We fly parcels from the mainland to an island and need a multirotor delivery drone with a cargo box that it can leave behind.
Our own depot will build and mend it with plain workshop machines; it cannot make or repair moulded laminates.

1. Quantity: 30 aircraft a year, each with one box.
2. Load: a parcel of up to 6 kg and 300 × 280 × 200 mm.
3. Mass: at most 19 kg ready to fly without a parcel, and 25 kg at take-off.
4. Flight: 18 minutes with a full load, drawing no more than 3,600 W in the hover. Our chargers are for 44.4 V batteries.
5. Size: the turning rotors stay within a 2.5 m circle. Standing height is at most 750 mm.
6. Transport and repair: it breaks down by hand, without tools, so that its largest piece fits a van bay of 1,100 × 800 × 750 mm. A damaged rotor is exchanged on site without soldering. A rotor that would turn the wrong way for its place must not go in unnoticed.
7. Delivery: it lands, leaves the box with nobody present, and takes off again. Loss of power must never release the box. The operator must know whether the box is there and locked.
8. Battery: exchanged by hand, with no live metal in reach of a finger. A single battery fault must not end the hover.
9. Failures: one dead motor must not by itself tip the craft over. If control is lost, it comes down slowly with its rotors stopped, even with the flight computer or main battery dead. A person beside it must be able to block the motors.
10. Environment: outdoors, in rain and salt air, IP54.
11. Out of sight: satellite position, a mobile-network link, a hand-held radio as a fallback, height above ground, and a view ahead and of the landing spot.
12. Visibility: seen from all sides at dusk, with red lights to port and green to starboard.

## Design

**Weight, thrust and a bad landing**

With materials that the depot can work, my mass sum comes to 21.8 kg empty and 27.8 kg at take-off. That is over the limit, so I size every load path for 27.8 kg and report the excess at the end.

In the hover each of six rotors lifts 27.8 / 6 = 4.6 kg. The chosen motor is rated for 5.5 kg at 1.5 N m, so the hover needs 1.5 × 4.6 / 5.5 ≈ 1.3 N m. Its 2.3 N m peak gives about 8.4 kg, or 83 N. For a bad landing I take twice the weight on two legs: 273 N a leg.

**Why six rotors**

Four rotors could lift this. The 2.5 m circle has room for four propellers of about 1 m. But when one of four stops, the other three cannot balance. With six, the opposite rotor is throttled down and four carry 7 kg each, at about 1.9 N m. That is under the peak but over the continuous rating, so the craft must land. Heading is then tied to tilt. That stays open: how the flight controller steers on four rotors, and how long their motors bear the torque, have to be worked out. Eight rotors would add two of everything to a craft that is already too heavy.

Propellers of 620 mm on a 1,600 mm motor circle leave 180 mm between neighbours. Their tips pass 490 mm from the centre, well outside the box's corners at 260 mm, so the box does not block the downwash.

**Arms that unplug**

Folding arms would also fit the van, but a damaged one would still have to be unwired. Each arm therefore plugs into a socket on the body, and a blind-mate connector inside carries power and signal. A plug 39.5 mm long takes the bending, and an M52 hand ring draws it against its shoulder. The key lies above on one spin direction and below on the other, so an arm of the wrong hand goes in only upside down, with its propeller underneath.

The arm is a 30 × 1 mm tube of 6061 aluminium. Where it leaves its sleeve, peak thrust gives 83 N × 392 mm / 639 mm³ = 51 MPa, against a yield of about 276 MPa. Carbon tube would be lighter, but the depot cannot mend it.

**The frame**

Two 1.5 mm aluminium plates, 57 mm apart, clamp six milled root blocks. A bad landing puts 104 N m into a block, or 104 / 0.057 = 1.8 kN in each plate, shared by four M4 screws. Two folded spars join the plates' tails into a box beam for the parachute.

**The battery below the hull**

The packs could sit in the frame if it were taller, but the gap between the two rear root blocks is only about 80 mm and the pair of packs is 188 mm wide. They ride instead in a sheet-metal module under the hull, on a tray that slides out rearward once two sprung pins are lifted.

Both packs leave together, so the blades left in the craft are dead once the speed controllers' capacitors have drained. The packs' own contacts lie in 3.4 mm slots. Each dock floats on four rubber mounts, which press it on its pack with 4 × 12 N/mm × 0.8 mm = 38 N.

**Letting the box go**

An electromagnet would drop the box when power fails. One hook on the lid would hang 68 N from a 1.2 mm sheet. I use four hooks on two shafts, which hold rails in the box's end walls. Each carries 17 N directly under its shaft, so the load hardly turns it. Shut, the servo's horn lies past centre against a stop and holds without power.

Opening under load takes about 0.3 × 17 N × 9.5 mm × 4 = 0.19 N m at the toes. The servo gives 1 N m continuously and 3.2 N m at stall. Two optical switches report latch shut and box present.

The box is folded from 1.2 mm polypropylene, with three hat ribs under the parcel.

**Legs**

Four 20 × 1.2 mm aluminium tubes lean out 29° from brackets clamped under the front and rear arms. In the bad landing a tube sees 273 N × 200 mm / 314 mm³ = 174 MPa at its socket. The printed brackets need a drop test.

**Power and stopping**

Two 15 Ah packs hold 1,332 Wh, and 3,600 W for 18 minutes takes 1,080 Wh. Ideal hover power is about 357 W a rotor, or 2,140 W in all, so 3,600 W asks for 59% overall efficiency. The hover draws 81 A. One pack can supply that through its 100 A fuse and 120 A dock.

All six motor signals pass a gate on the power board. The belly button and the parachute's trigger each shut it without the flight computer. The trigger has its own cell. The parachute is rated for 30 kg, and its four cords loop round the root tubes of the leg arms.

**Hull and weather**

Two ASA shells meet at the arms' centre line, over strips bonded inside and a sealant that does not set. Foam seals close the arm stubs, dome, parachute and aerial. Aluminium is anodised, all but the rivets, and screws are stainless. The belly's cable grommets are left loose enough to drain.

**Making thirty a year**

That is too few for injection moulds.
- Plates and panels are laser-cut, and folded where they need stiffness.
- Couplings are turned. Blocks, motor pods and latch levers are milled.
- Shells are formed over a plug, so their walls need draft.
- Clamps, brackets and lamp housings are printed in ASA, the loaded ones turned so that the layers resist peeling and bursting.
- Motors, controllers, propellers, packs, parachute, servo, avionics and connectors are bought.

**Wiring, assembly and service**

Arm leads run inside the tubes, and battery leads rise through three large grommets in line. A sealed plug feeds the module.

The lower plate comes first, with spars and roots, then the power board, upper plate and avionics. Hull, module, legs and arms follow, then dome, propellers, battery and box. For service, four screws free the dome, and the avionics lift out on their bridge to uncover the power board. The hull opens without cutting.

**Check against the brief**

The model still lacks the changes that points 3, 7, 9, 10, 11 and 12 call for.

1. Thirty a year: not shown, though the only forming tools are the plugs for the two hull shells and the dome. The hours per aircraft must be summed, and the buyer has to say which of the machines above the depot has.
2. Parcel: it fits, in a clear space of about 361 × 322 × 241 mm. The floor's sag under 6 kg is to be tested.
3. Mass: missed, at 21.8 kg empty and 27.8 kg at take-off. Carbon tubes and panels, bought and replaced whole, would recover part of it. Lighter arm couplings, motor pods, module and hull must bring the rest of the 2.8 kg and make up for the parts added under points 7 to 12, which a new mass sum has to show.
4. Endurance and power: at 3,600 W the charge is enough, with 19% left. That the hover keeps to 3,600 W is unproven, since no motor or propeller data yet backs the 59%. It is to be measured; if it draws more, the mass or the propellers must change. The packs are 44.4 V, as the chargers require.
5. Size: met, at 2.22 m over the tips and 665 mm high.
6. Transport and repair: met. The body without arms is about 945 × 710 × 665 mm. An arm of the wrong hand shows by hanging upside down.
7. Delivery: holding without power is met. Reporting that the box is locked is missed; the box switch and the drop are to be tested. The latch switch watches only the starboard link, so open port hooks can go unreported: each shaft needs its own switch, and only both together may report shut. A twin over the port link will not do, since that link rises as the latch opens and would strike it. The port switch's target and place, and its input on the cargo board, have to be worked out. The box switch has to tell a sagging lid from a box that has dropped by about 8 mm. I set it to 33 mm: the hung lid lies 27 mm below it, the dropped one about 35 mm. The box hangs 12 mm up and must fall more than 6 mm to leave its guides. I estimate that the legs give 4 to 5 mm, which leaves little to spare.
8. Battery: exchange by hand is met. One pack holds the hover, for half the time, while its voltage lasts: at 36 V, 3,600 W takes the fuse's full 100 A, so the fuse and the lowest voltage must be matched. The capacitors' drain time is still to be worked out; if a hand can reach the blades sooner, the power board needs a bleed resistor.
9. Failures: blocking the motors from beside the craft is missed. The button does block them, but a hand must pass under the rotors to reach it. The gate needs a second stop, which anyone beside the craft can work from outside the rotors. How is to be worked out: the arms end about 850 mm from the centre, and the propellers sweep out to 1,110 mm. Flight on four rotors and the parachute descent are to be tested; the parachute has only 2.2 kg in hand.
10. IP54: missed. The hull's protection from splashes is to be tested, but its loose belly grommets let dust in, and the module is open below and behind. The belly and the module's electrics, docks included, must be sealed, and the hull must still drain and let the barometer inside it feel the outside pressure. Against salt air, the open motors and bare boards need a coating, and the stainless screws a barrier paste where they enter aluminium.
11. Out of sight: height above ground is missed, since it is measured only up to 12 m; higher up there are just the barometer and the satellite height. An altimeter that reaches the cruising height, over water too, must be added. The buyer has to name that height, and the altimeter needs a place that looks down past the box. The rest is met: two satellite receivers, a modem, a radio, a rangefinder and two cameras are aboard.
12. Visibility: the colours are right as drawn, with a coloured light on each arm and four white corner lamps; their range at dusk is to be tested. The arm's key does not check the light's colour, so a spare arm can bring red to starboard. Arms and sockets need matching colour marks, or lights that take their colour from the socket.

design.py (build123d, millimetres) builds the pieces and their assembly, and ends with product, the parts list, where each made piece names the folder of its shop programs. Its other words: bodies: what moves as one, the first standing still; joins: how the copies of a body hold; joints: a tree, each at 0 in the pose drawn; after: joints that move first; holds_by: the pair that keeps a setting, or hand, or load; stops: copies that meet at the end of a range; loops: pins that close a linkage; cables: drawn only; order: each copy with the way it comes from, and how far; show: about six seconds of the product at work; comes_out: pulls right out; carries: the load of its use; yearly: how many are made in a year; spec: the ratings, loads, sizes and flows of such a product; drives: what moves each axis; tools: tool points with their payload; balances: it walks, flies, swims or balances; harnesses: wires and cables with their ends, holds and runs, cut to length. Part 1 of 4:

FILE: design.py
"""The nose points to -y and port is +x."""

import math
from bisect import bisect
from functools import cache
from itertools import accumulate

from build123d import *


def sin(angle):
    return math.sin(math.radians(angle))


def cos(angle):
    return math.cos(math.radians(angle))


def tan(angle):
    return math.tan(math.radians(angle))


def polar(r, angle):
    return r * cos(angle), r * sin(angle)


def both_sides(points):
    return [(side * x, *rest) for side in (1, -1) for x, *rest in points]


# ================================================================ sizes

# Arms. A station (_S) is measured along the arm from the centre.
WHEELBASE, ARM_Z, DIHEDRAL = 1600, 452, 3
ARMS = (0, 60, 120, 180, 240, 300)  # anticlockwise from port
LEG_ARMS, MAST_ARMS, PORT_ARMS = (60, 120, 240, 300), (0, 180), (0, 60, 300)
MOTOR_S = WHEELBASE / 2 + 3
ARM_D, TUBE_WALL, LEG_WALL, BOND = 30, 1, 1.2, 0.1
ROOT_D, ROOT_S, ROOT_LAP, ROOT_WAY = 45, 128, 30, 42
ROOT_RIVETS = (142, 283)  # through block and socket: they clock the socket and back up the glue
SOCKET_S, SOCKET_L, SOCKET_D, SOCKET_NECK, SOCKET_DEPTH = 262, 90, 50, 43, 48
JOINT_S = SOCKET_S + SOCKET_L
ROOT_L = SOCKET_S + ROOT_LAP - ROOT_S
RING_THREAD, RING_PITCH, RING_THREAD_L = 52, 1.5, 22
PLUG_D, PLUG_L, PLUG_BORE, PLUG_WEB, WIRE_WAY = ROOT_D - 0.05, 39.5, 39.5, 2, 24
CONNECTOR_D, CONNECTOR_T, PIN_SINK = 41, 8, 0.2  # a sunk pin clocks each half of the connector
CONTACTS = {"1": (4, -3), "2": (-4, -3), "3": (1.5, 4), "4": (-1.5, 4)}  # plus, minus, pulse, signal ground
SEAL_X, SEAL_D, SEAL_W, CORD = -22, 42, 2.65, 2
DRAG_X, DRAG_D = 14, 37  # an O-ring under the lock ring's nose brakes it against shaking loose
KEY_X, KEY_D, KEY_HOLE, KEY_L, KEY_RISE, KEY_SLOT = -9, 3, 2.97, 6, 2, 3.1  # enters its slot before the contacts meet
FLANGE_D, FLANGE_T, NECK_D, NECK_L, SLEEVE_D, SLEEVE_L = 49.5, 4, 39, 25, 35, 59
RIVET_X, RIVET_D, RIVET_HOLE = 36, 3.2, 3.3
RING_D, RING_L, RING_DEPTH, RING_BORE, RING_NOSE, RING_RELIEF = 58, 47, 30, 40, 44, 52.4
GRIP_D, GRIP_L, GRIP_SEAT = 66, 35, 56
STUB_SEAL_X, STUB_SEAL_L = 1, 5

# Motor pod, about the motor's axis on the arm's centre line
POD_D, POD_H, POD_ROOM, POD_ROOF, POD_FILLET = 71, 35, 64, 3.5, 5.5
POD_TAIL, POD_SHOULDER, POD_SEAT, POD_NOSE, POD_NOSE_W, POD_NOSE_TOP, POD_BROW = -97, -38, -40, 43, 44, 6, 72
EAR_W, EAR_L, EAR_H, POD_FLAT, SLIT, SLIT_L, SPOT_D = 51, 22, 10, 15, 1.5, 30, 6.5
POD_BORE, POD_RIVET_X, LEAD_IN = ARM_D + 0.15, -87, 0.5
LIGHT_W, LIGHT_TOP = 26, 3
FLUTE_W, FLUTE_H, FLUTE_R, FLUTES = 3, 11, 35, [side * (90 + 8 * k) for side in (1, -1) for k in range(-3, 6)]
PINCH_HOLES = [(x, y) for x in (-92, -81) for y in (21, -21)]
COVER_HOLES = [(-34, 13.5), (-34, -13.5), (34, -17.5), (34, 17.5)]
MOTOR_HOLES = [polar(16, a) for a in (45, 135, 225, 315)]  # 4 x M4 on a 32 circle
ESC_HOLES, ESC_SIZE, ESC_EAR = [(0, 22.5), (0, -22.5)], (36, 34, 12), 2.5
PHASE_X, PHASE_SLOT, SHAFT_WAY, MOTOR_SINK = 25, (19, 7), 18, 9
ARM_L = MOTOR_S + POD_SEAT - JOINT_S - FLANGE_T

# Motor 6218 and propeller 24 x 8
BELL_D, BELL_H, PROP_SEAT = 71, 30, 33
STATOR_D, STACK_Z, STACK, TEETH, POLES, AIR_GAP, MAGNET_T = 62, 6.5, 18, 24, 28, 0.4, 2
MOTOR_SHAFT, BEARING_D, BEARING_W, BEARING_Z, MOTOR_HUB, STATOR_BORE = 10, 19, 5, (3, 20), 24, 38  # bearings 6800
PROP_HOLES, HUB_H = [polar(11, a) for a in (45, 135, 225, 315)], 19  # 4 x M3 on a 22 circle
BLADE = [(28, 15, 0, 6), (42, 22, 14, 6), (62, 39, 22, 5.5), (88, 52, 20, 5), (130, 50, 14, 4.5), (190, 41, 10, 3.5),
         (250, 30, 7, 2.5), (290, 20, 6, 2), (310, 9, 6, 1.2)]  # radius, chord, pitch angle, thickness
PROP_HEADINGS = (91, 146, 14, 102, 147, 33)

# Root clamps, legs and antenna masts
CLAMP_S, CLAMP_L, CLAMP_W, CLAMP_R, CLAMP_EAR, CLAMP_GAP, CLAMP_SEAT = 298, 44, 90, 33, 6, 0.5, 8.5
CLAMP_HOLES = [(x, y) for x in (-11, 11) for y in (-35, 35)]
PEG_HOLE, PEG_SEAL, PEG_SPOT, PEG_FLAT, NUT_TRAP, MAST_BORE = 8, 9, 14, 23.9, 7.4, 8  # the mast's bore passes a JST GH 4 plug
PEG_ROOM = 0.8 * CORD
LEG_D, LEG_L, LEG_SPLAY, LEG_X, LEG_TOP, LEG_MOUTH, LEG_BOSS, LEG_BOLT, LEG_HOLE = 20, 484, 29, -22, 36, 95, 32, 66, 4.2
LEG_NECK = 78  # where the bracket's taper ends
FOOT_D, FOOT_L, FOOT_EDGE = 26, 36, 4
MAST_H, MAST_LEAN, PUCK_D, PUCK_H = 84, 6, 72, 15
FAIRING_AT, FAIRING_X, FAIRING_T, FAIRING_W, FAIRING_Z = 310, -22, 24, 68, (-44, 17)
SADDLE_W, SADDLE_L, SADDLE_SEAT, SADDLE_HOLES = 36, 34, 4, [(y, z) for y in (-14, 14) for z in (-9, 9)]
RANGE_Y, RANGE_HOLES, RANGE_LEAD = 36, (-19, 19), -9
SHELF_AT, SHELF_TILT, SHELF_T = (-51, 32, -27), 20, 3  # behind the fairing, the landing camera looks in under the box

SHEET, THIN_SHEET = 1.5, 1.2
BLOCK_R, BLOCK_Z, BLOCK_L, BLOCK_W, BLOCK_H, BLOCK_RING = 141, 431, 32, 45, 57, 51
BLOCK_HOLES = [(x, y) for x in (-10, 10) for y in (-18, 18)]
LOWER_Z, UPPER_Z = BLOCK_Z - SHEET, BLOCK_Z + BLOCK_H
BAY_Z = UPPER_Z + SHEET
PILLAR_D, POSTS = 8, both_sides([(112, 62), (112, -62)])
SPAR_X, SPAR_Y, SPAR_L, SPAR_FLANGE, SPAR_HOLES = 18, 187, 148, 14, [(8, y) for y in (-67, 0, 67)]
SPAR_SCREWS = both_sides([(SPAR_X + x, SPAR_Y + y) for x, y in SPAR_HOLES])
BRIDGE_Z, BRIDGE_X, BRIDGE_Y, BRIDGE_SCREWS = BAY_Z + SHEET, 44, (-130, 111), both_sides([(24, -123), (37, 105)])
HANGERS, HANGER_GAP, HANGER_D, HANGER_BORE = both_sides([(80, 80), (80, -80)]), 10, 10, 5.3  # 4 x M5 on a 160 square
RISER, RISER_HOLE, BUTTON = (0, -130), 25, (0, 190)
BELLY_GROMMETS, PLUG_WAY = [(0, -168), (42, -162)], (14, 10)  # their hole and bore pass the leads' plugs
CAMERA_HOLES = both_sides([(11, 0)])
POWER_BOARD_R, POWER_BOARD_Z, BOARD_T = 76, LOWER_Z + 16, 1.6
POWER_BOARD_HOLES = [polar(76, a) for a in (30, 90, 150, 210, 330)] + [(0, -54)]
PLUS_TERMINALS, MINUS_TERMINALS = both_sides([(18, -54)]), both_sides([(7, -71)])
DAMPERS, DAMPER_H, FLIGHT_TRAY = both_sides([(31, 38), (31, -38)]), 12, (74, 94)
COMPUTER_Y, COMPUTER_RISE, COMPUTER_HOLES = -88, 8, both_sides([(29, 24.5), (29, -24.5)])  # M2.5 on 58 x 49
MODEM_Y, MODEM_HOLES, RECEIVER = 82, both_sides([(22, 0)]), (0, 126)

BELLY_Z, SEAM_Z, DECK_Z, DOME_Z, CROWN_Z = 418, 466, 528, 533, 612
SKIN = 1.5
SEAM_CREST = 0.5  # gives the halves draft at their seam
FULLNESS = 2.5  # of the plan outlines: 2 is an ellipse
WAIST, DECK, BELLY = (168, 214, 184), (136, 198, 160), (142, 194, 172)  # half width, reach ahead, reach astern
HATCH = (104, 160, 128)
DOME_RIM, DOME_LEAN = (131, 190, 154), 23
CROWN, CROWN_Y = (240, 440, 440), 5  # radii of the dome's top: across, ahead, astern
STUB_END, STUB_R, STUB_FLARE = 273, 27.4, 10
STUB_RING_L, STUB_RING_D = 9, 62  # holds the halves of a stub shut
LAP, LAP_T, LAP_GAP = 7, 2.2, 0.12  # strips inside the seam reach this far into each half
LAP_SPANS = {"Nose lap strip": (-90, -60, 244), "Front lap strip": (-60, 0, 252),  # two bearings, and how far the strip reaches along them
             "Rear lap strip": (0, 60, 252), "Tail lap strip": (60, 90, 252)}
NOSE = (286, 24, 470, 12, 20)  # reach, half width, top, slope of the top, rake of the chin
TAIL = (284, 42, 497, 1, 12)
BLEND, EDGE_BLEND, DECK_BLEND = 44, 12, 7
DOME_SEAL_T, DOME_SCREW_Z, DOME_SCREW_ANGLES = 7, 548, (46, 134, 238, 302)
CHUTE_Y, CHUTE_D, CHUTE_Z, CHUTE_TOP, CHUTE_CAP = 229, 94, 512, 620, (100, 18)
CUP_NECK, CUP_WALL, CUP_FLOOR, CUP_RIM, CUP_HOLES, CUP_SCREWS = 44, 2.5, 7, 12, [polar(13, a) for a in (90, 210, 330)], (0, 90, 180)
FOAM_T, FOAM_GAP, CUP_SEAL_L, AERIAL_SEAL_L = 3, 2, 10, 13  # sleeves that seal the cup and the aerial in the hull
BRIDLE_D, BRIDLE_HOLE, BRIDLE_Z, BRIDLE_S = 3, 6, 521, 164
AERIAL_R, AERIAL_ARM, AERIAL_D, AERIAL_Z, AERIAL_TOP = 205, 60, 24, 516, 665

FLOOR_Z, SKIRT_Z, FLOOR_X, FLOOR_Y = 318, 285, 137, (-203, 190)
SKIRT_NOTCH, SKIRT_GAP = (44, 17), (158, 172)
ROOF_Z, ROOF_X, PANEL_Y = BELLY_Z - HANGER_GAP - SHEET, 104, 145
PANEL_LINE = [(FLOOR_X + THIN_SHEET / 2, 303), (FLOOR_X + THIN_SHEET / 2, 336), (107, ROOF_Z - THIN_SHEET / 2), (89, ROOF_Z - THIN_SHEET / 2)]
PANEL_SCREW_Z, PANEL_SCREWS, ROOF_RIVET_X = 308.5, (-116, 0, 116), 96
BULKHEAD_W, BULKHEAD_GAP, BULKHEAD_LIP, BULKHEAD_RIVETS = 172, 20, 18, both_sides([(76, -PANEL_Y + 11)])
BULKHEAD_SCREWS, FRONT_SCREWS, SIDE_SCREW = both_sides([(93, 377), (104, 377)]), both_sides([(120, PANEL_SCREW_Z)]), (132, 291)  # across or along, and z
BAR_TOP, HOUSING_WALL, HOUSING_EDGE, BAR_BOSS_D, BAR_BOSS_Z = 372, 2, 12, 18, 344
BAR_PLAN = [(138, -148), (151, -186), (110, -220)]
BAR_SCREWS, BAR_FRONT_SCREWS = both_sides([(96, -153), (92, -195)]), both_sides([(92, -215)]) + [(0, -215)]
TAIL_LAMP_PLAN, TAIL_LAMP_SCREWS = [(104, 146), (138, 146), (150, 174), (104, 211)], [(109, 151), (129, 151), (109, 181)]
HEAD_LAMP, TAIL_LAMP, LAMP_Z, LAMP_TOE = (137, -208), (135, 195), 346, 40
LAMP_WAYS = both_sides([(108, -170)]) + both_sides([(112, 164)])
LENS_D, LENS_RIM, LENS_RISE, LAMP_BARREL, LAMP_BOARD_D, LAMP_DEPTH = 46, 3, 5, 51, 42, 7
LAMP_SCREWS = both_sides([(16.5, 0)])
FRONT_CAMERA_Y = -176

# Battery
PACK, PACK_Y, DIVIDERS, DIVIDER_L = (92, 212, 68), -121, [(0, -100), (0, 70)], 12  # the straps draw the packs against the dividers
STANDOFF_D = 4.2
PACK_X = (PACK[0] + STANDOFF_D) / 2
TRAY_Z, TRAY_T, TRAY_X, TRAY_NOSE, TRAY_END, STRAPS, STRAP_W = 323, 2, 101.7, -130, 123, (-70, 40), 25
TRAY_STOP = (15, THIN_SHEET - PANEL_Y)  # half width and tip of the tongue that meets the bulkhead
TRAY_TOP, PACK_STOPS = TRAY_Z + TRAY_T, both_sides([(x, PACK_Y - 2.6) for x in (20, 75)])  # the stops draw the packs off their sockets
RAIL_X, RAIL_W, RAIL_H, RAIL_L, RAIL_GROOVE, RAIL_SCREW_X, RAIL_SCREWS = 96, 14, 10, 250, (6, TRAY_T + 0.5), 106, (-105, 0, 105)
LOCK_BAR_T, LOCK_PINS, LOCK_SCREWS = 10, both_sides([(60, 109)]), both_sides([(45, 96)])
LOCK_BAR_Y, PIN_TRAVEL, LOCK_HOLE = PACK_Y + PACK[1], 4, 4.4
# Each dock floats on four rubber mounts, which press it on its pack: it follows the pack, and the tray's play never reaches the contacts
DOCK_W, DOCK_Z, DOCK_MOUNTS, DOCK_SQUEEZE = 34, 348, both_sides([(11, 14), (11, -14)]), 0.8
BLADES, BLADE_T, BLADE_L, GUIDE_PINS, GUIDE_PIN_D, GUIDE_PIN_L = ((7, 20), (-7, 16)), 3, 14, (-15, 15), 6, 20  # a blade's x and height
DOCK_H = DOCK_Z - TRAY_TOP

BOX_X, BOX_Y, BOX_TOP, END_TOP, BOX_T, BOX_FLAP = 183, 185, 282, 280, 1.2, 30
BOX_Z = 12  # 7 once the craft has settled on its aluminium legs, so that the box still slides in under the skirts
LID_Z, LID_T, LID_TAB, LID_CORNER = 274.5, 1.2, 80, 140
HAND_SLOT, HAND_Z, HAND_FLAP, HAND_FOLD, THUMB_NOTCH, CORNER_NOTCH = (98, 32), 184, (62, 24), 65, (24, 11), (4, 205, 238)
RIB_X, RIB_H, RIB_TOP, RIB_W = (-85, 0, 85), 20, 20, 40
# The box hangs by the hems of its end walls on two catch rails, and the lid carries nothing
CATCH_T, CATCH_Z, CATCH_TOP, CATCH_POST, CATCH_SCREWS = 3, 263, 291, (127, 133), both_sides([(62, 269), (110, 269)])
CATCH_Y, HEM_R, HEM_X = BOX_Y - BOX_T - CATCH_T / 2, CATCH_T / 2, (53, 119)
# The rails' tongues enter guides under the deck, which hold the box fore and aft and sideways
TONGUE_X, TONGUE_W, GUIDE_W, GUIDE_T, GUIDE_FOOT, GUIDE_PLAY, GUIDE_SCREWS = 46.5, 10, 19, 9, 12, 0.4, both_sides([(5.5, -4)])

# Latch
SHAFT_X, SHAFT_Z, SHAFT_D, COLLAR_D, COLLAR_L, COLLAR_EDGE, BUSH_D = 120, 297, 6, 14, 7, 1.5, 8
COLLAR_Y = (FLOOR_Y[0] - 1.3, FLOOR_Y[1] + 1.3)
SHAFT_Y = (COLLAR_Y[0] - COLLAR_L, COLLAR_Y[1] + COLLAR_L)
HOOK_Y = (-CATCH_Y, CATCH_Y)
LEVER_T, HUB_R, HUB_BORE, TOE, PIN_D = 6, 5.5, 6.02, 9.5, 2
SERVO_Y, SERVO_Z, HORN_FACE, HORN_R, CRANK_R, CRANK_ANGLE, LATCH_TURN = 20, 300, 18, 10, 10, 30, 105
HORN_W, STOP_L = 9, 10  # shut, the horn is past centre, and the load presses it against its stop
HORN_RISE = FLOOR_Z - SHEET - STOP_L - HORN_W / 2 - SERVO_Z
PAST_CENTRE = math.degrees(math.asin(HORN_RISE / HORN_R))
HORN_REACH = HORN_R * cos(PAST_CENTRE)
SERVO_HOLES, SERVO_MID = [(x, y) for x in (-34.85, 14.65) for y in (-5, 5)], -10.1  # standard 40 x 20 servo
BRACKET_T, BRACKET_SCREWS = 12, (-43, 23)
CRANK_Y = SERVO_Y - HORN_FACE + LEVER_T / 2
CRANK_PIN = (SHAFT_X + CRANK_R * sin(CRANK_ANGLE), SHAFT_Z - CRANK_R * cos(CRANK_ANGLE))
SERVO_X = HORN_RISE * (CRANK_PIN[1] - SERVO_Z) / (CRANK_PIN[0] - HORN_REACH)  # makes the two links alike
HORN_PINS = [(SERVO_X + side * HORN_REACH, SERVO_Z - side * HORN_RISE) for side in (1, -1)]
HORN_STOP = (HORN_PINS[1][0], CRANK_Y)
LINK_L, LINK_T, LINK_W, LINK_EYE = math.dist(HORN_PINS[0], CRANK_PIN), 5, 9, 4.03
LINK_DROOP = [math.degrees(math.asin((z - CRANK_PIN[1]) / LINK_L)) for _, z in HORN_PINS]
SHAFT_PINS = (COLLAR_Y[0] - COLLAR_L / 2, HOOK_Y[0], CRANK_Y, HOOK_Y[1], COLLAR_Y[1] + COLLAR_L / 2)
LINK_Y, LINK_FLOAT = SERVO_Y - HORN_FACE, 0.5
# A support beside each crank takes the link's push. Its bore is loose, so that the two bushes alone align the shaft
SUPPORTS, SUPPORT_W, SUPPORT_T, SUPPORT_BORE = both_sides([(SHAFT_X, CRANK_Y + 11)]), 25, 10, 6.5
SUPPORT_SCREWS, SUPPORT_PILOT_L, SUPPORT_KEY, SUPPORT_PLAY = both_sides([(6, 0)]), 10, (3, 1.5), 0.5
# Latch shut, over the starboard link and set to 3.5; box present, over the lid and set to 33
SENSORS = [(-64, LINK_Y - LINK_FLOAT - LINK_T / 2), (84, 36)]
CARGO_BOARD, CARGO_BOARD_Y, CARGO_BOARD_DROP = (90, 60), 120, 6
CARGO_BOARD_HOLES = both_sides([(40, 25), (40, -25)])
UMBILICAL_IN, UMBILICAL_OUT = (96, 302), (60, 204)  # x and z in the rear skirt; bearing and radius under the hull
PORT_THREAD, PORT_HOLE, PORT_D, PORT_FRONT, PORT_BACK, PORT_SEAL, ELBOW_H, ELBOW_L = 10, 10.2, 14, 9, 3.5, 1.2, 21, 20  # a push-pull socket and its angled plug
PORT_NOSE, PORT_DEPTH, PORT_BARB = 7, 10, 0.3  # size 0
PORT_WASHER = 1.5  # its sealing washers, before the nut squeezes them

# Holes for standard parts
CLEAR = {2.5: 2.9, 3: 3.4, 4: 4.5, 5: 5.5}
PITCH = {2.5: 0.45, 3: 0.5, 4: 0.7, 5: 0.8}
CLINCH_HOLE = {2.5: STANDOFF_D, 3: STANDOFF_D, 4: 5.4, 5: 6.4}
GROMMET_HOLE, DOME_HOLE = 8, 5
WASHER_D, WASHER_T = 9, 0.8  # ISO 7089 M4
PILOT = 2.3  # for 2.9 tapping screws
BLOCK_TAP, PILLAR_TAP, COVER_TAP = (9, 11), (10, 13), (5.5, 7.5)  # depth of the thread, of the drill

# ================================================================ features

CUT = Mode.SUBTRACT


def block(xs, ys, zs, mode=Mode.ADD):
    """A box between two values on each axis; one number is a width about zero."""
    spans = [sorted(s) if isinstance(s, tuple) else (-s / 2, s / 2) for s in (xs, ys, zs)]
    with Locations(tuple(low for low, _ in spans)):
        Box(*(high - low for low, high in spans), align=Align.MIN, mode=mode)


def boss(d, start, end, at=((0, 0),), on=Plane.XY, mode=Mode.ADD):
    """Cylinders at points of a plane, between two heights over it."""
    with Locations(*[on.location * Pos(x, y, (start + end) / 2) for x, y in at]):
        Cylinder(d / 2, abs(end - start), mode=mode)


def bore(d, start, end, at=((0, 0),), on=Plane.XY):
    boss(d, start, end, at, on, CUT)


def tapped(d, depths, z, way, at=((0, 0),)):
    """Blind tapped holes from the face at z."""
    bore(d, z, z + way * depths[0], at)
    bore(d - PITCH[d], z, z + way * depths[1], at)


def holes(d, at):
    with Locations(*at):
        Circle(d / 2, mode=CUT)


def windows(width, height, at, r=8):
    with Locations(*at):
        RectangleRounded(width, height, r, mode=CUT)


def outline(points, r=0):
    """A polygon as a sketch, with its corners rounded."""
    turning = sum(a[0] * b[1] - b[0] * a[1] for a, b in zip(points, [*points[1:], points[0]]))
    with BuildSketch() as sketch:
        Polygon(*(points if turning > 0 else points[::-1]), align=None)
        if r:
            fillet(sketch.vertices(), r)
    return sketch.sketch


def mirrored(points):
    """A port half outline, closed by its starboard half."""
    return [*points, *[(-x, y) for x, y in points[::-1]]]


def folded(line, t):
    """The section of a sheet that follows a centre line, bent to an inside radius of one thickness."""
    points = [Vector(*p) for p in line]
    normals = [(b - a).normalized().cross(Vector(0, 0, 1)) for a, b in zip(points, points[1:])]
    mitres = [(a + b) / (1 + a.dot(b)) * t / 2 for a, b in zip([normals[0], *normals], [*normals, normals[-1]])]
    with BuildSketch() as section:
        add(outline([tuple(p + m)[:2] for p, m in zip(points, mitres)] + [tuple(p - m)[:2] for p, m in zip(points, mitres)][::-1]))
        for p, m, a, b in zip(points[1:], mitres[1:], normals, normals[1:]):
            outward = m * math.copysign(1, a.cross(b).Z)
            fillet(section.vertices().sort_by_distance(p + outward)[0], 2 * t)
            fillet(section.vertices().sort_by_distance(p - outward)[0], t)
    return section.sketch


def hexagon(flats):
    with BuildSketch() as sketch:
        RegularPolygon(flats / 2, 6, major_radius=False)
    return sketch.sketch


def shifted(points, dx, dy):
    return [(x + dx, y + dy) for x, y in points]


# ================================================================ hull and dome


def merge(a, b, blend):
    """Distance to two bodies that are joined by a fillet."""
    return min(a, b) - max(blend - abs(a - b), 0) ** 3 / (6 * blend * blend)


def trim(a, b, blend):
    """Distance to what two bodies share, with the edge rounded."""
    return -merge(-a, -b, blend)


def oval(sizes, angle):
    """Radius of a plan outline."""
    half, ahead, astern = sizes
    return (abs(cos(angle) / half) ** FULLNESS + abs(sin(angle) / (astern if sin(angle) > 0 else ahead)) ** FULLNESS) ** (-1 / FULLNESS)


def beak(sizes, x, y, z):
    """Nose or tail: a wedge with a sloping top and a raked chin."""
    reach, half, top, slope, rake = sizes
    drop = math.hypot(z - SEAM_Z, 4) - 4
    side = (abs(x) - half - (reach - y) * tan(14) + drop * tan(9)) * cos(16)
    front = (y - reach + drop * tan(rake)) * cos(rake)
    return trim(trim(side, max(front, 120 - y), 2 * EDGE_BLEND), (z - top - (reach - y) * tan(slope)) * cos(slope), EDGE_BLEND)


def hull_form(r, angle, z):
    """How far a point lies outside the hull: a tumbled-home core, six flared stubs, nose and tail."""
    x, y, waist = r * cos(angle), r * sin(angle), oval(WAIST, angle)
    end, level, power = (DECK, DECK_Z, 2) if z > SEAM_Z else (BELLY, BELLY_Z, 2.5)
    core = (r - waist + (waist - oval(end, angle)) * ((z - SEAM_Z) / (level - SEAM_Z)) ** power) * cos(25)
    off = (angle + 30) % 60 - 30
    along, across = r * cos(off), r * sin(off)
    stub = math.hypot(across, z - SEAM_Z, max(along - STUB_END, 0)) - STUB_R - (STUB_END - along) * tan(STUB_FLARE)
    whole = merge(merge(core, stub, BLEND), beak(TAIL if y > 0 else NOSE, x, abs(y), z), BLEND / 2)
    whole -= SEAM_CREST * math.exp(-abs(z - SEAM_Z) / 8)
    return trim(trim(whole, z - DECK_Z, DECK_BLEND), BELLY_Z - z, EDGE_BLEND)


def dome_form(r, angle, z):
    """How far a point lies outside the dome: leaning walls under a crowned top."""
    x, y = r * cos(angle), r * sin(angle) - CROWN_Y
    wall = (r - oval(DOME_RIM, angle) + (z - DOME_Z) * tan(DOME_LEAN)) * cos(DOME_LEAN)
    return trim(wall, z - CROWN_Z + x * x / (2 * CROWN[0]) + y * y / (2 * CROWN[1 + (y > 0)]), EDGE_BLEND)


def skin_point(form, angle, r, z, rise, wall=0):
    """Where a ray from (r, z), rising in the upright plane at that angle, meets the skin; and the normal there."""
    near, far = 0, 320
    for _ in range(18):
        run = (near + far) / 2
        near, far = (run, far) if form(r + run * cos(rise), angle, z + run * sin(rise)) < 0 else (near, run)
    point = Vector(*polar(r + run * cos(rise), angle), z + run * sin(rise))
    value = lambda p: form(math.hypot(p.X, p.Y), math.degrees(math.atan2(p.Y, p.X)), p.Z)
    normal = Vector(*(value(point + d) - value(point - d) for d in ((0.5, 0, 0), (0, 0.5, 0), (0, 0, 0.5)))).normalized() if wall else Vector()
    return point - normal * wall, normal


def spread(curve, start, end, count, fine):
    """Values from start to end that part a curve into equal lengths."""
    points = [curve(start + (end - start) * k / fine) for k in range(fine + 1)]
    run = [0, *accumulate((b - a).length for a, b in zip(points, points[1:]))]
    spots = [(min(bisect(run, s := run[-1] * k / count), fine) - 1, s) for k in range(count + 1)]
    return [start + (end - start) * (i + (s - run[i]) / (run[i + 1] - run[i])) / fine for i, s in spots]


@cache
def ribs(form, rim_z, flat, way, count, rings):
    """The port ribs of a shell, each with the rises of its stations from the rim to the flat."""
    angles = spread(lambda a: skin_point(form, a, 0, rim_z, 0)[0], -90, 90, count, 12 * count)
    return [(a, spread(lambda e: skin_point(form, a, oval(flat, a), rim_z, e)[0], 0, 90 * way, rings, 3 * rings)) for a in angles]


@cache
def shell_body(form, rim_z, flat_z, flat, counts, wall=0):
    """A loft through rings from the rim, at z = 0, to the flat; with wall, the room inside."""
    way, rings = math.copysign(1, flat_z - rim_z), []
    rows = list(zip(*([skin_point(form, a, oval(flat, a), rim_z, e, wall)[0] for e in rises] for a, rises in ribs(form, rim_z, flat, way, *counts))))
    for k, row in enumerate(rows):
        port = [(p.X, p.Y, {0: rim_z, len(rows) - 1: flat_z - way * wall}.get(k, p.Z) - rim_z) for p in row]
        ring = port + [(-x, y, z) for x, y, z in port[-2:0:-1]]
        rings.append(Wire([Edge.make_spline(ring, periodic=True, parameters=list(range(len(ring) + 1)))]))
    return Solid.make_loft(rings)


UPPER_SHELL = (hull_form, SEAM_Z, DECK_Z, (125, 184, 149), (90, 40))
LOWER_SHELL = (hull_form, SEAM_Z, BELLY_Z, (124, 176, 154), (90, 20))
DOME_SHELL = (dome_form, DOME_Z, CROWN_Z, (4, 4, 6), (48, 24))


def on_skin(form, angle, z, r=0, rise=0):
    """A place on the skin, with z along its normal."""
    point, normal = skin_point(form, angle, r, z, rise, SKIN)
    return Plane(point + normal * SKIN, x_dir=Vector(0, 0, 1).cross(normal), z_dir=normal).location


DOME_SCREWS = [on_skin(dome_form, a, DOME_SCREW_Z) for a in DOME_SCREW_ANGLES]
BRIDLE_PORTS = [on_skin(hull_form, a, BRIDLE_Z) for a in LEG_ARMS]
UMBILICAL_PORT = on_skin(hull_form, UMBILICAL_OUT[0], SEAM_Z, UMBILICAL_OUT[1], -90)


def oval_sketch(sizes, grow=0):
    with BuildSketch() as sketch:
        with BuildLine():
            Spline(*[polar(oval(sizes, a) + grow, a) for a in range(0, 360, 10)], periodic=True)
        make_face()
    return sketch.sketch


def hull_half(shell):
    """The formed skin with its six stubs trimmed open."""
    add(shell_body(*shell))
    add(shell_body(*shell, SKIN), mode=CUT)
    with PolarLocations(STUB_END + 25, len(ARMS)):
        Box(50, 80, 100, mode=CUT)


UPPER_HULL_HOLES = [(CUP_NECK + 2 * FOAM_GAP, [(0, CHUTE_Y)]), (AERIAL_D + 2 * FOAM_GAP, [polar(AERIAL_R, AERIAL_ARM)]), (5, POSTS)]
# The cable grommets in the belly are not tight: they vent and drain the hull.
LOWER_HULL_HOLES = [(RISER_HOLE, [RISER]), (12.2, [BUTTON]), (PLUG_WAY[0], BELLY_GROMMETS), (HANGER_D + 4, HANGERS), (5, POSTS)]


@cache
def make_upper_hull():
    with BuildPart() as hull:
        hull_half(UPPER_SHELL)
        extrude(Plane.XY.offset(DECK_Z - SEAM_Z) * oval_sketch(HATCH), 5, both=True, mode=CUT)
        for d, at in UPPER_HULL_HOLES:
            bore(d, 15, 70, at)
        for port in BRIDLE_PORTS:
            bore(BRIDLE_HOLE, -5, 5, on=Plane(Pos(0, 0, -SEAM_Z) * port))
    return hull.part


@cache
def make_lower_hull():
    with BuildPart() as hull:
        hull_half(LOWER_SHELL)
        for d, at in LOWER_HULL_HOLES:
            bore(d, -60, -40, at)
        bore(PORT_HOLE, -5, 5, on=Plane(Pos(0, 0, -SEAM_Z) * UMBILICAL_PORT))
    return hull.part


def under_skin(angle, z, depth):
    """The point at that height which lies so deep under the hull's outside, as x and y."""
    aim = z
    for _ in range(4):
        point = skin_point(hull_form, angle, 0, aim, 0, depth)[0]
        aim += z - point.Z
    return point.X, point.Y


def lap_strip(start, end, reach):
    """Bonded into the lower hull, either way up."""
    port, turn = [a for a, _ in ribs(hull_form, SEAM_Z, UPPER_SHELL[3], 1, *UPPER_SHELL[4])], -90 - (start + end) / 2
    angles = [a for a in port + [180 - a for a in port[-2::-1]] if start + 4.5 < a < end - 4.5]
    with BuildPart() as strip:
        for rise in (-LAP, 0, LAP):
            outer, inner = ([under_skin(a, SEAM_Z + abs(rise), SKIN + LAP_GAP + t) for a in angles] for t in (0, LAP_T))
            with BuildSketch(Plane.XY.offset(rise).rotated((0, 0, turn))):
                with BuildLine():
                    add([Edge.make_spline(line, parameters=list(range(len(line)))) for line in (outer, inner)])
                    Line(outer[-1], inner[-1])
                    Line(inner[0], outer[0])
                make_face()
        loft(ruled=True)
        with Locations(*[Rot(0, 0, a + turn) for a in (start, end)]):
            block((reach, reach + 50), 120, 4 * LAP, CUT)
    return strip.part


@cache
def make_nose_lap_strip():
    return lap_strip(*LAP_SPANS["Nose lap strip"])


@cache
def make_front_lap_strip():
    return lap_strip(*LAP_SPANS["Front lap strip"])


@cache
def make_rear_lap_strip():
    return lap_strip(*LAP_SPANS["Rear lap strip"])


@cache
def make_tail_lap_strip():
    return lap_strip(*LAP_SPANS["Tail lap strip"])


@cache
def make_stub_ring():
    """Pushed up the stub's taper, and kept there by the root clamp. Its bore is wider across the seam's crests."""
    with BuildPart() as ring:
        boss(STUB_RING_D, 1 - STUB_RING_L, 1, on=Plane.YZ)
        chamfer(ring.edges().filter_by(GeomType.CIRCLE), 0.6)
        for x in (1 - STUB_RING_L, 1):
            r = STUB_R + BOND / 2 - x * tan(STUB_FLARE)
            with BuildSketch(Plane.YZ.offset(x)):
                Ellipse(r + SEAM_CREST, r)
        loft(mode=CUT)
    return ring.part


@cache
def make_dome():
    with BuildPart() as dome:
        add(shell_body(*DOME_SHELL))
        add(shell_body(*DOME_SHELL, SKIN), mode=CUT)
        for place in DOME_SCREWS:
            bore(DOME_HOLE, -5, 5, on=Plane(Pos(0, 0, -DOME_Z) * place))
    return dome.part


@cache
def make_dome_seal():
    with BuildPart() as seal:
        with BuildSketch():
            add(oval_sketch(DOME_RIM, 1.5))
            add(oval_sketch(DOME_RIM, -5), mode=CUT)
        extrude(amount=DOME_SEAL_T)
    return seal.part


LUG_FACE = Pos(0, 0, DOME_SCREW_Z - DECK_Z) * Rot(90 - DOME_LEAN, 0, 0) * Pos(0, 0, -SKIN - 0.3)


@cache
def make_dome_lug():
    """Bonded to the deck."""
    with BuildPart() as lug:
        block(14, (1, 18), (0, 26))
        split(bisect_by=Plane(LUG_FACE), keep=Keep.BOTTOM)
        bore(5, 1, -10, on=Plane(LUG_FACE))
    return lug.part


# ================================================================ centre frame

BLOCK_SCREWS = [tuple(Vector(BLOCK_R + x, y).rotate(Axis.Z, a))[:2] for a in ARMS for x, y in BLOCK_HOLES]


def frame_plate():
    """The six-sided plate with its tail tongue and the holes that both plates share."""
    corners = [tuple(Vector(BLOCK_R + 18, y).rotate(Axis.Z, a))[:2] for a in (-60, 0, 60) for y in (-26, 26)]
    with BuildSketch() as plate:
        add(outline(mirrored([*corners, (36, 175), (32, 262)]), 6))
        holes(CLEAR[4], BLOCK_SCREWS + POSTS)
    return plate.sketch


@cache
def make_lower_plate():
    with BuildPart() as plate:
        with BuildSketch():
            add(frame_plate())
            holes(RIVET_HOLE, SPAR_SCREWS)
            holes(CLINCH_HOLE[5], HANGERS)
            holes(CLINCH_HOLE[3], POWER_BOARD_HOLES)
            holes(RISER_HOLE, [RISER])
            holes(36, [polar(96, a) for a in ARMS] + [(0, -88)])
            holes(92, [(0, 14)])
            windows(36, 70, [(0, 200)])
            windows(36, 44, [(0, 114)])
        extrude(amount=SHEET)
    return plate.part


@cache
def make_upper_plate():
    with BuildPart() as plate:
        with BuildSketch():
            add(frame_plate())
            holes(CLEAR[4], SPAR_SCREWS)
            holes(CLINCH_HOLE[3], BRIDGE_SCREWS)
            holes(CLINCH_HOLE[4], shifted(CUP_HOLES, 0, CHUTE_Y))
            add(outline(mirrored([(BRIDGE_X, -96), (80, -84), (112, -30), (112, 30), (80, 84), (BRIDGE_X, 96)]), 10), mode=CUT)
        extrude(amount=SHEET)
    return plate.part


@cache
def make_avionics_bridge():
    """Lifts out through the hatch with the avionics on it, and so frees the power board."""
    with BuildPart() as bridge:
        with BuildSketch():
            add(outline(mirrored([(BRIDGE_X, y) for y in BRIDGE_Y]), 4))
            holes(CLEAR[3], BRIDGE_SCREWS + DAMPERS + shifted(MODEM_HOLES, 0, MODEM_Y))
            holes(CLINCH_HOLE[2.5], shifted(COMPUTER_HOLES, 0, COMPUTER_Y))
            windows(44, 56, [(0, 0), (0, COMPUTER_Y)])
        extrude(amount=SHEET)
    return bridge.part


def spar_web():
    """The upright flat of a tail spar, as y and height."""
    with BuildSketch() as web:
        with Locations((0, BLOCK_H / 2)):
            Rectangle(SPAR_L, BLOCK_H - 4 * THIN_SHEET)
        holes(28, [(y, BLOCK_H / 2) for y in (-44, 0, 44)])
    return web.sketch


@cache
def make_tail_spar():
    """Two of them make a box beam of the plates' tongues, for the parachute's weight and recoil."""
    t = THIN_SHEET
    with BuildPart() as spar:
        extrude(Plane.YZ * spar_web(), t)
        for z, way in ((0, 1), (BLOCK_H, -1)):
            extrude(Plane.XZ * folded([(SPAR_FLANGE, z + way * t / 2), (t / 2, z + way * t / 2), (t / 2, z + way * 3 * t)], t), SPAR_L / 2, both=True)
        bore(RIVET_HOLE, 0, t, SPAR_HOLES)
        bore(CLINCH_HOLE[4], BLOCK_H - t, BLOCK_H, SPAR_HOLES)
    return spar.part


HANGER_L = LOWER_Z - BELLY_Z + HANGER_GAP


@cache
def make_hanger_post():
    """Passes through the belly, so that the module's screws clamp metal only."""
    with BuildPart() as post:
        boss(HANGER_D, 0, HANGER_L)
        bore(HANGER_BORE, 0, HANGER_L)
    return post.part


BLOCK_AXIS = Pos(0, 0, ARM_Z + BLOCK_R * tan(DIHEDRAL) - BLOCK_Z - BLOCK_H / 2) * Rot(0, 90 - DIHEDRAL, 0)
BLOCK_S = BLOCK_R / cos(DIHEDRAL)
BLOCK_RIVET = (BLOCK_AXIS * Pos(0, 0, ROOT_RIVETS[0] - BLOCK_S)).position
BLOCK_MOUTH = BLOCK_L / 2 - 1.5  # where the seat's 30 degree lead-in begins


def block_section():
    with BuildSketch() as section:
        RectangleRounded(BLOCK_W, BLOCK_H, 1.5)
        Circle(BLOCK_RING / 2)
        fillet([v for v in section.vertices() if 5 < abs(v.Y) < 20], 10)
    return section.sketch


@cache
def make_root_block():
    with BuildPart() as root:
        extrude(Plane.YZ * block_section(), BLOCK_L / 2, both=True)
        bore(ROOT_WAY, -BLOCK_L, BLOCK_L, on=Plane(BLOCK_AXIS))
        bore(ROOT_D + BOND, ROOT_S - BLOCK_S, BLOCK_L, on=Plane(BLOCK_AXIS))
        with Locations(BLOCK_AXIS * Pos(0, 0, BLOCK_MOUTH + 2)):
            Cone((ROOT_D + BOND) / 2, (ROOT_D + BOND) / 2 + 4 * tan(30), 4, mode=CUT)
        bore(RIVET_HOLE, -BLOCK_W, BLOCK_W, [(BLOCK_RIVET.X, BLOCK_RIVET.Z)], Plane.XZ)
        for way in (1, -1):
            tapped(4, BLOCK_TAP, -way * BLOCK_H / 2, way, BLOCK_HOLES)
    return root.part


@cache
def make_frame_pillar():
    with BuildPart() as pillar:
        boss(PILLAR_D, 0, BLOCK_H)
        tapped(4, PILLAR_TAP, 0, 1)
        tapped(4, PILLAR_TAP, BLOCK_H, -1)
    return pillar.part


POST_L = DECK_Z - SKIN - BAY_Z


@cache
def make_deck_post():
    with BuildPart() as post:
        boss(PILLAR_D, 0, POST_L)
        tapped(4, PILLAR_TAP, 0, 1)
        tapped(4, PILLAR_TAP, POST_L, -1)
    return post.part


@cache
def make_flight_tray():
    with BuildPart() as tray:
        with BuildSketch():
            RectangleRounded(*FLIGHT_TRAY, 6)
            holes(CLEAR[3], DAMPERS)
            windows(26, 60, [(0, 0)])
        extrude(amount=SHEET)
    return tray.part


@cache
def make_power_board():
    with BuildPart() as board:
        with BuildSketch() as plan:
            RegularPolygon(POWER_BOARD_R, 6, major_radius=False, rotation=30)
            fillet(plan.vertices(), 20)
            holes(3.2, POWER_BOARD_HOLES)
        extrude(amount=BOARD_T)
    return board.part


CUP_H, CUP_TUNNEL = CHUTE_Z - BAY_Z, 5
CUP_SIDES = [Rot(0, 0, a) * Pos(CHUTE_D / 2, 0, CUP_RIM / 2) * Rot(0, 90, 0) for a in CUP_SCREWS]


@cache
def make_parachute_cup():
    """Stands on the upper plate's tongue and passes through the tail."""
    neck, seat, rim = CUP_NECK / 2, CHUTE_D / 2 + 0.1, CHUTE_D / 2 + CUP_WALL
    with BuildPart() as cup:
        revolve(Plane.XZ * outline([(0, 0), (neck, 0), (neck, CUP_H - 8), (rim, CUP_H - 3), (rim, CUP_H + CUP_RIM), (seat, CUP_H + CUP_RIM),
                                    (seat, CUP_H), (seat - 5, CUP_H), (seat - 6, CUP_H - 1.5), (neck + 5, CUP_H - 1.5), (neck + 4, CUP_H),
                                    (neck - 3.5, CUP_H), (neck - 3.5, CUP_FLOOR), (0, CUP_FLOOR)]), Axis.Z)
        bore(3, CUP_H - 8, CUP_H, [polar(36, a) for a in (45, 135, 225, 315)])  # drain the gutter outside the hull
        bore(CLEAR[4], 0, CUP_FLOOR, CUP_HOLES)
        block(7, (4 - neck, -4), (0, CUP_FLOOR), CUT)  # the trigger's lead and its plug pass under the wall
        block(7, (-neck, -4), (0, CUP_TUNNEL), CUT)
        for side in CUP_SIDES:
            bore(CLEAR[3], -1, 4, on=Plane(Pos(0, 0, CUP_H) * side))
    return cup.part


@cache
def make_aerial_foot():
    """A saddle on the root tube, with a way for the aerial's lead."""
    axis_z = ARM_Z + AERIAL_R * tan(DIHEDRAL) - AERIAL_Z
    with BuildPart() as foot:
        block(44, AERIAL_D + 2, (axis_z + 20.4, axis_z + 27))
        boss(AERIAL_D, axis_z + 27, 0)
        bore(ROOT_D + BOND, -30, 30, on=Plane(Pos(0, 0, axis_z) * Rot(0, 90 - DIHEDRAL, 0)))
        bore(16.2, 0, -9)
        block((-7, 2), 4, (-24, -9), CUT)
        block((-AERIAL_D, 0), 4, (-24, -17), CUT)
    return foot.part


def foam_sleeve(d, length):
    boss(d + 2 * FOAM_T, 0, length)
    bore(d, 0, length)


@cache
def make_cup_seal():
    with BuildPart() as seal:
        foam_sleeve(CUP_NECK, CUP_SEAL_L)
    return seal.part


@cache
def make_aerial_seal():
    with BuildPart() as seal:
        foam_sleeve(AERIAL_D, AERIAL_SEAL_L)
    return seal.part


@cache
def make_stub_seal():
    with BuildPart() as seal:
        foam_sleeve(SOCKET_D, STUB_SEAL_L)
    return seal.part


# ================================================================ arms


def tube(d, length, wall=TUBE_WALL):
    boss(d, 0, length, on=Plane.YZ)
    bore(d - 2 * wall, 0, length, on=Plane.YZ)


def turned(outside, inside):
    """A ring about X from its outside and its bore, each as (x, diameter)."""
    revolve(outline([(x, d / 2) for x, d in outside + inside[::-1]]), Axis.X)


def groove(x, width, d, root):
    """An O-ring's groove, as part of a turned outside."""
    return [(x - width / 2, d), (x - width / 2, root), (x + width / 2, root), (x + width / 2, d)]


@cache
def make_root_tube():
    with BuildPart() as root:
        tube(ROOT_D, ROOT_L)
        bore(RIVET_HOLE, -ROOT_D, ROOT_D, [(s - ROOT_S, 0) for s in ROOT_RIVETS], Plane.XZ)
    return root.part


@cache
def make_arm_tube():
    with BuildPart() as spar:
        tube(ARM_D, ARM_L)
        bore(RIVET_HOLE, -ARM_D, ARM_D, [(RIVET_X - FLANGE_T, 0)], Plane.XZ)
        bore(RIVET_HOLE, -ARM_D, ARM_D, [(ARM_L + POD_RIVET_X - POD_SEAT, 0)])
    return spar.part


THREAD_X = SOCKET_L - RING_THREAD_L
RECEPTACLE_PIN_X, PLUG_PIN_X = CONNECTOR_T / 2 - SOCKET_DEPTH, CONNECTOR_T / 2 - PLUG_L
SOCKET_OUTSIDE = [(0, SOCKET_D - 1), (0.5, SOCKET_D), (THREAD_X - 1, SOCKET_D), (THREAD_X, RING_THREAD), (SOCKET_L - 1, RING_THREAD), (SOCKET_L, SOCKET_D)]
SOCKET_INSIDE = [(0, ROOT_D + BOND + 1), (0.5, ROOT_D + BOND), (ROOT_LAP, ROOT_D + BOND), (ROOT_LAP, SOCKET_NECK),
                 (SOCKET_L - SOCKET_DEPTH, SOCKET_NECK), (SOCKET_L - SOCKET_DEPTH, ROOT_D), (SOCKET_L - 2, ROOT_D), (SOCKET_L, ROOT_D + 1.4)]


@cache
def make_arm_socket():
    with BuildPart() as socket:
        turned(SOCKET_OUTSIDE, SOCKET_INSIDE)
        bore(RIVET_HOLE, -SOCKET_D, SOCKET_D, [(ROOT_RIVETS[1] - SOCKET_S, 0)], Plane.XZ)
        bore(KEY_HOLE, 0, SOCKET_D, [(SOCKET_L + RECEPTACLE_PIN_X, 0)])
        for side in (1, -1):
            bore(PEG_HOLE, 0, side * SOCKET_D, [(CLAMP_S - SOCKET_S, 0)])
            bore(PEG_SPOT, side * PEG_FLAT, side * SOCKET_D, [(CLAMP_S - SOCKET_S, 0)])
        with BuildSketch():
            SlotCenterPoint((SOCKET_L, 0), (SOCKET_L + KEY_X - 1, 0), KEY_SLOT)
        extrude(amount=SOCKET_D, mode=CUT)
    return socket.part


SPIGOT_PLUG = [(-PLUG_L, PLUG_D - 2), (1 - PLUG_L, PLUG_D), (0, PLUG_D), (0, FLANGE_D)]
SPIGOT_SLEEVE = [(FLANGE_T, FLANGE_D), (FLANGE_T, NECK_D), (NECK_L, NECK_D), (NECK_L + 2, SLEEVE_D), (SLEEVE_L - 1, SLEEVE_D), (SLEEVE_L, SLEEVE_D - 2)]
SPIGOT_ROOM = [(-PLUG_L, CONNECTOR_D + 1), (0.5 - PLUG_L, CONNECTOR_D), (CONNECTOR_T - PLUG_L, CONNECTOR_D), (CONNECTOR_T - PLUG_L, PLUG_BORE),
               (-PLUG_WEB, PLUG_BORE), (-PLUG_WEB, WIRE_WAY)]
SPIGOT_SEAT = [(FLANGE_T, WIRE_WAY), (FLANGE_T, ARM_D + BOND), (SLEEVE_L - 0.5, ARM_D + BOND), (SLEEVE_L, ARM_D + BOND + 1)]


@cache
def make_arm_spigot():
    with BuildPart() as spigot:
        plug = SPIGOT_PLUG[:2] + groove(SEAL_X, SEAL_W, PLUG_D, SEAL_D) + SPIGOT_PLUG[2:]
        sleeve = SPIGOT_SLEEVE[:2] + groove(DRAG_X, SEAL_W, NECK_D, DRAG_D) + SPIGOT_SLEEVE[2:]
        turned(plug + sleeve, SPIGOT_ROOM + SPIGOT_SEAT)
        bore(RIVET_HOLE, -ARM_D, ARM_D, [(RIVET_X, 0)], Plane.XZ)
        bore(KEY_HOLE, 0, ROOT_D, [(KEY_X, 0), (PLUG_PIN_X, 0)])
    return spigot.part


RING_OUTSIDE = [(0, GRIP_SEAT - 1), (0.5, GRIP_SEAT), (GRIP_L + 0.5, GRIP_SEAT), (GRIP_L + 0.5, RING_D), (GRIP_L + 1.5, RING_D), (RING_L, RING_NOSE)]
RING_THROAT = [(RING_DEPTH, RING_BORE + 1.4), (RING_DEPTH + 2, RING_BORE), (RING_L, RING_BORE)]
RELIEF_X = RING_DEPTH - 5


@cache
def make_lock_ring():
    with BuildPart() as ring:
        turned(RING_OUTSIDE, [(0, RING_THREAD), (RELIEF_X, RING_THREAD), (RELIEF_X, RING_RELIEF), (RING_DEPTH, RING_RELIEF), *RING_THROAT])
    return ring.part


@cache
def make_ring_grip():
    with BuildPart() as grip:
        boss(GRIP_D, 0, GRIP_L, on=Plane.YZ)
        bore(GRIP_SEAT, 0, GRIP_L, on=Plane.YZ)
    return grip.part


def pod_plan():
    with BuildSketch() as plan:
        Circle(POD_D / 2)
        with Locations((POD_TAIL, 0)):
            Rectangle(-POD_TAIL, POD_H, align=(Align.MIN, Align.CENTER))
            Rectangle(EAR_L, EAR_W, align=(Align.MIN, Align.CENTER))
        Rectangle(POD_NOSE, POD_NOSE_W, align=(Align.MIN, Align.CENTER))
        fillet([v for v in plan.vertices() if abs(v.Y) < EAR_W / 2 - 1], POD_FILLET)
        fillet([v for v in plan.vertices() if v.X < POD_SHOULDER and abs(v.Y) > EAR_W / 2 - 1], 2)
    return plan.sketch

def sleeve_section(grow=0):
    """The faceted end of the pod; grow carries the facets on past its sides."""
    slope = (POD_H - EAR_H) / (EAR_W - POD_FLAT)
    ear, top = (EAR_W / 2 + grow, EAR_H / 2 - grow * slope), (POD_FLAT / 2 - grow, POD_H / 2 + grow * slope)
    return outline(mirrored([(top[0], -top[1]), (ear[0], -ear[1]), ear, top]))


POD_TOP = POD_H / 2
POD_CEILING = POD_TOP - POD_ROOF


@cache
def make_motor_pod():
    with BuildPart() as pod:
        extrude(pod_plan(), POD_TOP, both=True)
        with BuildSketch(Plane.YZ.offset(POD_TAIL)):
            Rectangle(POD_D, POD_D)
            add(sleeve_section(1), mode=CUT)
        extrude(amount=POD_SHOULDER - POD_TAIL, mode=CUT)
        with BuildSketch(Plane.XY.offset(POD_NOSE_TOP)):
            Rectangle(POD_NOSE + 1, POD_D - 4, align=(Align.MIN, Align.CENTER))
            Circle(POD_BROW / 2, mode=CUT)
        extrude(amount=POD_TOP, mode=CUT)
        bore(POD_ROOM, -POD_TOP, POD_CEILING)
        block((0, POD_NOSE), LIGHT_W, (-POD_TOP, LIGHT_TOP), CUT)
        bore(POD_BORE, POD_TAIL, POD_SEAT, on=Plane.YZ)
        chamfer(pod.edges().filter_by(GeomType.CIRCLE).sort_by(Axis.X)[0], LEAD_IN)
        bore(RIVET_HOLE, -POD_TOP, POD_TOP, [(POD_RIVET_X, 0)])
        bore(WIRE_WAY, POD_SEAT, 0, on=Plane.YZ)
        block((POD_TAIL, POD_TAIL + SLIT_L), POD_D, SLIT, CUT)
        with BuildSketch(Plane.XY.offset(-POD_TOP)):  # cooling flutes
            for a in FLUTES:
                SlotCenterPoint(polar(FLUTE_R + 2, a), polar(FLUTE_R, a), FLUTE_W)
        extrude(amount=FLUTE_H, mode=CUT)
        with BuildSketch():
            with Locations((PHASE_X, 0)):
                SlotOverall(*PHASE_SLOT, rotation=90)
            Circle(SHAFT_WAY / 2)
        extrude(amount=POD_TOP, mode=CUT)
        with Locations(*[Pos(x, y, POD_CEILING) * Rot(180, 0, 0) for x, y in MOTOR_HOLES]):
            CounterSinkHole(CLEAR[4] / 2, MOTOR_SINK / 2, POD_ROOF, 90)
        bore(3, POD_CEILING, POD_TOP, ESC_HOLES)
        tapped(3, COVER_TAP, -POD_TOP, 1, COVER_HOLES)
        bore(SPOT_D, EAR_H / 2, POD_TOP, PINCH_HOLES)
        bore(CLEAR[3], 0, POD_TOP, PINCH_HOLES)
        bore(3, -POD_TOP, 0, PINCH_HOLES)
    return pod.part


@cache
def make_pod_cover():
    with BuildPart() as cover:
        with BuildSketch():
            add(pod_plan())
            split(bisect_by=Plane.YZ.offset(POD_SHOULDER - 1))
            holes(CLEAR[3], COVER_HOLES + [(-26, 0)])  # the fifth drains the pod
        extrude(amount=THIN_SHEET)
    return cover.part


# ================================================================ clamps and legs

LEG_AXIS = Pos(LEG_X, 0, 0) * Rot(0, 90 - LEG_SPLAY + DIHEDRAL, 0)  # x runs down the leg


def clamp_body(peak):
    """Half of a root clamp above its split: two ears, and flanks that meet in a round or a flat."""
    with BuildSketch() as section:
        add(outline([(-CLAMP_W / 2, CLAMP_EAR), (-CLAMP_W / 2, CLAMP_GAP), (CLAMP_W / 2, CLAMP_GAP), (CLAMP_W / 2, CLAMP_EAR), *peak]))
        if len(peak) == 1:
            fillet(section.vertices().sort_by(Axis.Y)[-1], CLAMP_R - 3)
        fillet(section.vertices().group_by(Axis.Y)[1], 4)
    with BuildPart() as body:
        extrude(Plane.YZ * section.sketch, CLAMP_L / 2, both=True)
        with BuildSketch():
            RectangleRounded(CLAMP_L, CLAMP_W, 6)
        extrude(amount=CLAMP_W, mode=Mode.INTERSECT)
    return body.part


ROUND_PEAK, FLAT_PEAK = [(0, 42)], [(17, 42), (-17, 42)]


def peg_groove(way):
    """The room for the O-ring that seals a peg's hole, over the socket's spot face."""
    with BuildPart() as room:
        boss(PEG_SEAL + 2 * SEAL_W, 0, way * (PEG_FLAT + PEG_ROOM))
        bore(PEG_SEAL, 0, way * CLAMP_R)
    return room.part


def clamp_seat(way):
    """The seat on the socket, its sealed peg, and four pockets that take a screw's head or trap a nut, over a slot for a washer."""
    bore(SOCKET_D, -CLAMP_L, CLAMP_L, on=Plane.YZ)
    bore(8, -SOCKET_D / 2 - 2, SOCKET_D / 2 + 2, both_sides([(CLAMP_S - ROOT_RIVETS[1], 0)]), Plane.XZ)  # room for the rivets' heads
    add(peg_groove(way), mode=CUT)
    boss(PEG_HOLE - 0.4, way * SOCKET_NECK / 2, way * (SOCKET_D / 2 + 1))
    bore(CLEAR[4], 0, way * CLAMP_R, CLAMP_HOLES)
    for x, y in CLAMP_HOLES:
        extrude(Pos(x, y, way * CLAMP_SEAT) * Rot(0, 0, 30) * hexagon(NUT_TRAP), way * 16, mode=CUT)
        block((x - NUT_TRAP / 2, x + NUT_TRAP / 2), (y, 2 * y), (way * CLAMP_SEAT, way * (CLAMP_SEAT + 16)), CUT)
        slot, levels = WASHER_D + 0.6, (way * CLAMP_SEAT, way * (CLAMP_SEAT + WASHER_T + 0.4))
        bore(slot, *levels, [(x, y)])
        block((x - slot / 2, x + slot / 2), (y, 2 * y), levels, CUT)


@cache
def make_clamp_half():
    with BuildPart() as half:
        add(clamp_body(ROUND_PEAK))
        clamp_seat(1)
    return half.part


@cache
def make_antenna_mast():
    with BuildPart() as mast:
        add(clamp_body(ROUND_PEAK))
        for z, d in ((28, 22), (38, 15), (50, 13), (62, 14), (72, 18), (MAST_H - 3, 30)):
            with BuildSketch(Plane.XY.offset(z)):
                with Locations((0, MAST_LEAN * (z - 28) / (MAST_H - 31))):
                    Circle(d / 2)
        loft()
        boss(42, MAST_H - 3, MAST_H, [(0, MAST_LEAN)])
        clamp_seat(1)
        bore(PEG_SEAL + 2 * SEAL_W, 0, PEG_FLAT + PEG_ROOM)  # the lead takes the place of this half's peg
        bore(MAST_BORE, -5, MAST_H, on=Plane((0, 0, SOCKET_D / 2), z_dir=(0, MAST_LEAN, MAST_H - SOCKET_D / 2)))
    return mast.part


@cache
def make_leg_bracket():
    down, across = Plane(LEG_AXIS * Rot(0, 90, 0)), Plane(LEG_AXIS * Pos(LEG_BOLT, 0, 0) * Rot(90, 0, 0))
    with BuildPart() as bracket:
        add(clamp_body(FLAT_PEAK), rotation=(180, 0, 0))
        with BuildSketch(Plane.XY.offset(-FLAT_PEAK[0][1])):
            RectangleRounded(CLAMP_L, 2 * FLAT_PEAK[0][0], 5)
        with BuildSketch(Plane(LEG_AXIS * Pos(LEG_NECK, 0, 0) * Rot(0, -90, 0))) as mouth:
            RectangleRounded(LEG_BOSS, LEG_BOSS, 12)
        loft()
        extrude(mouth.sketch, LEG_NECK - LEG_MOUTH)
        clamp_seat(-1)
        block((-CLAMP_L / 2, -PEG_SEAL / 2 - CORD), 2, (-PEG_FLAT - PEG_ROOM, -PEG_FLAT), CUT)  # drains the seal's groove
        bore(LEG_D + 0.2, LEG_TOP, LEG_MOUTH, on=down)
        chamfer([e for e in bracket.edges().filter_by(GeomType.CIRCLE) if (e.arc_center - down.offset(LEG_MOUTH).origin).length < 0.1], 0.8)
        bore(CLEAR[4], -LEG_BOSS, LEG_BOSS, on=across)  # halfway down the socket, where the leg doesn't pry
        for side in (1, -1):
            bore(12, side * LEG_BOSS / 2, side * LEG_BOSS, on=across)
    return bracket.part


@cache
def make_leg_tube():
    with BuildPart() as leg:
        tube(LEG_D, LEG_L, LEG_WALL)
        bore(LEG_HOLE, -LEG_D, LEG_D, [(LEG_BOLT - LEG_TOP, 0)], Plane.XZ)
    return leg.part


@cache
def make_fairing_strap():
    with BuildPart() as strap:
        boss(LEG_D + 6, -SADDLE_L / 2, SADDLE_L / 2)
        block((0, SADDLE_SEAT), SADDLE_W, SADDLE_L)
        split(bisect_by=Plane.YZ.offset(CLAMP_GAP))
        fillet([e for e in strap.edges().filter_by(Axis.X) if abs(e.center().Y) > SADDLE_W / 2 - 1], 4)
        bore(LEG_D, -SADDLE_L, SADDLE_L)
        bore(CLEAR[3], 0, LEG_D, SADDLE_HOLES, Plane.YZ)
        bore(6, SADDLE_SEAT, LEG_D, SADDLE_HOLES, Plane.YZ)
    return strap.part


SADDLE = Rot(0, -LEG_SPLAY, 0)  # z runs up the leg
RANGE_Z = FAIRING_Z[0] + 6
SHELF = Pos(SHELF_AT) * Rot(0, SHELF_TILT, 0) * Rot(0, 0, 90)  # y points inboard
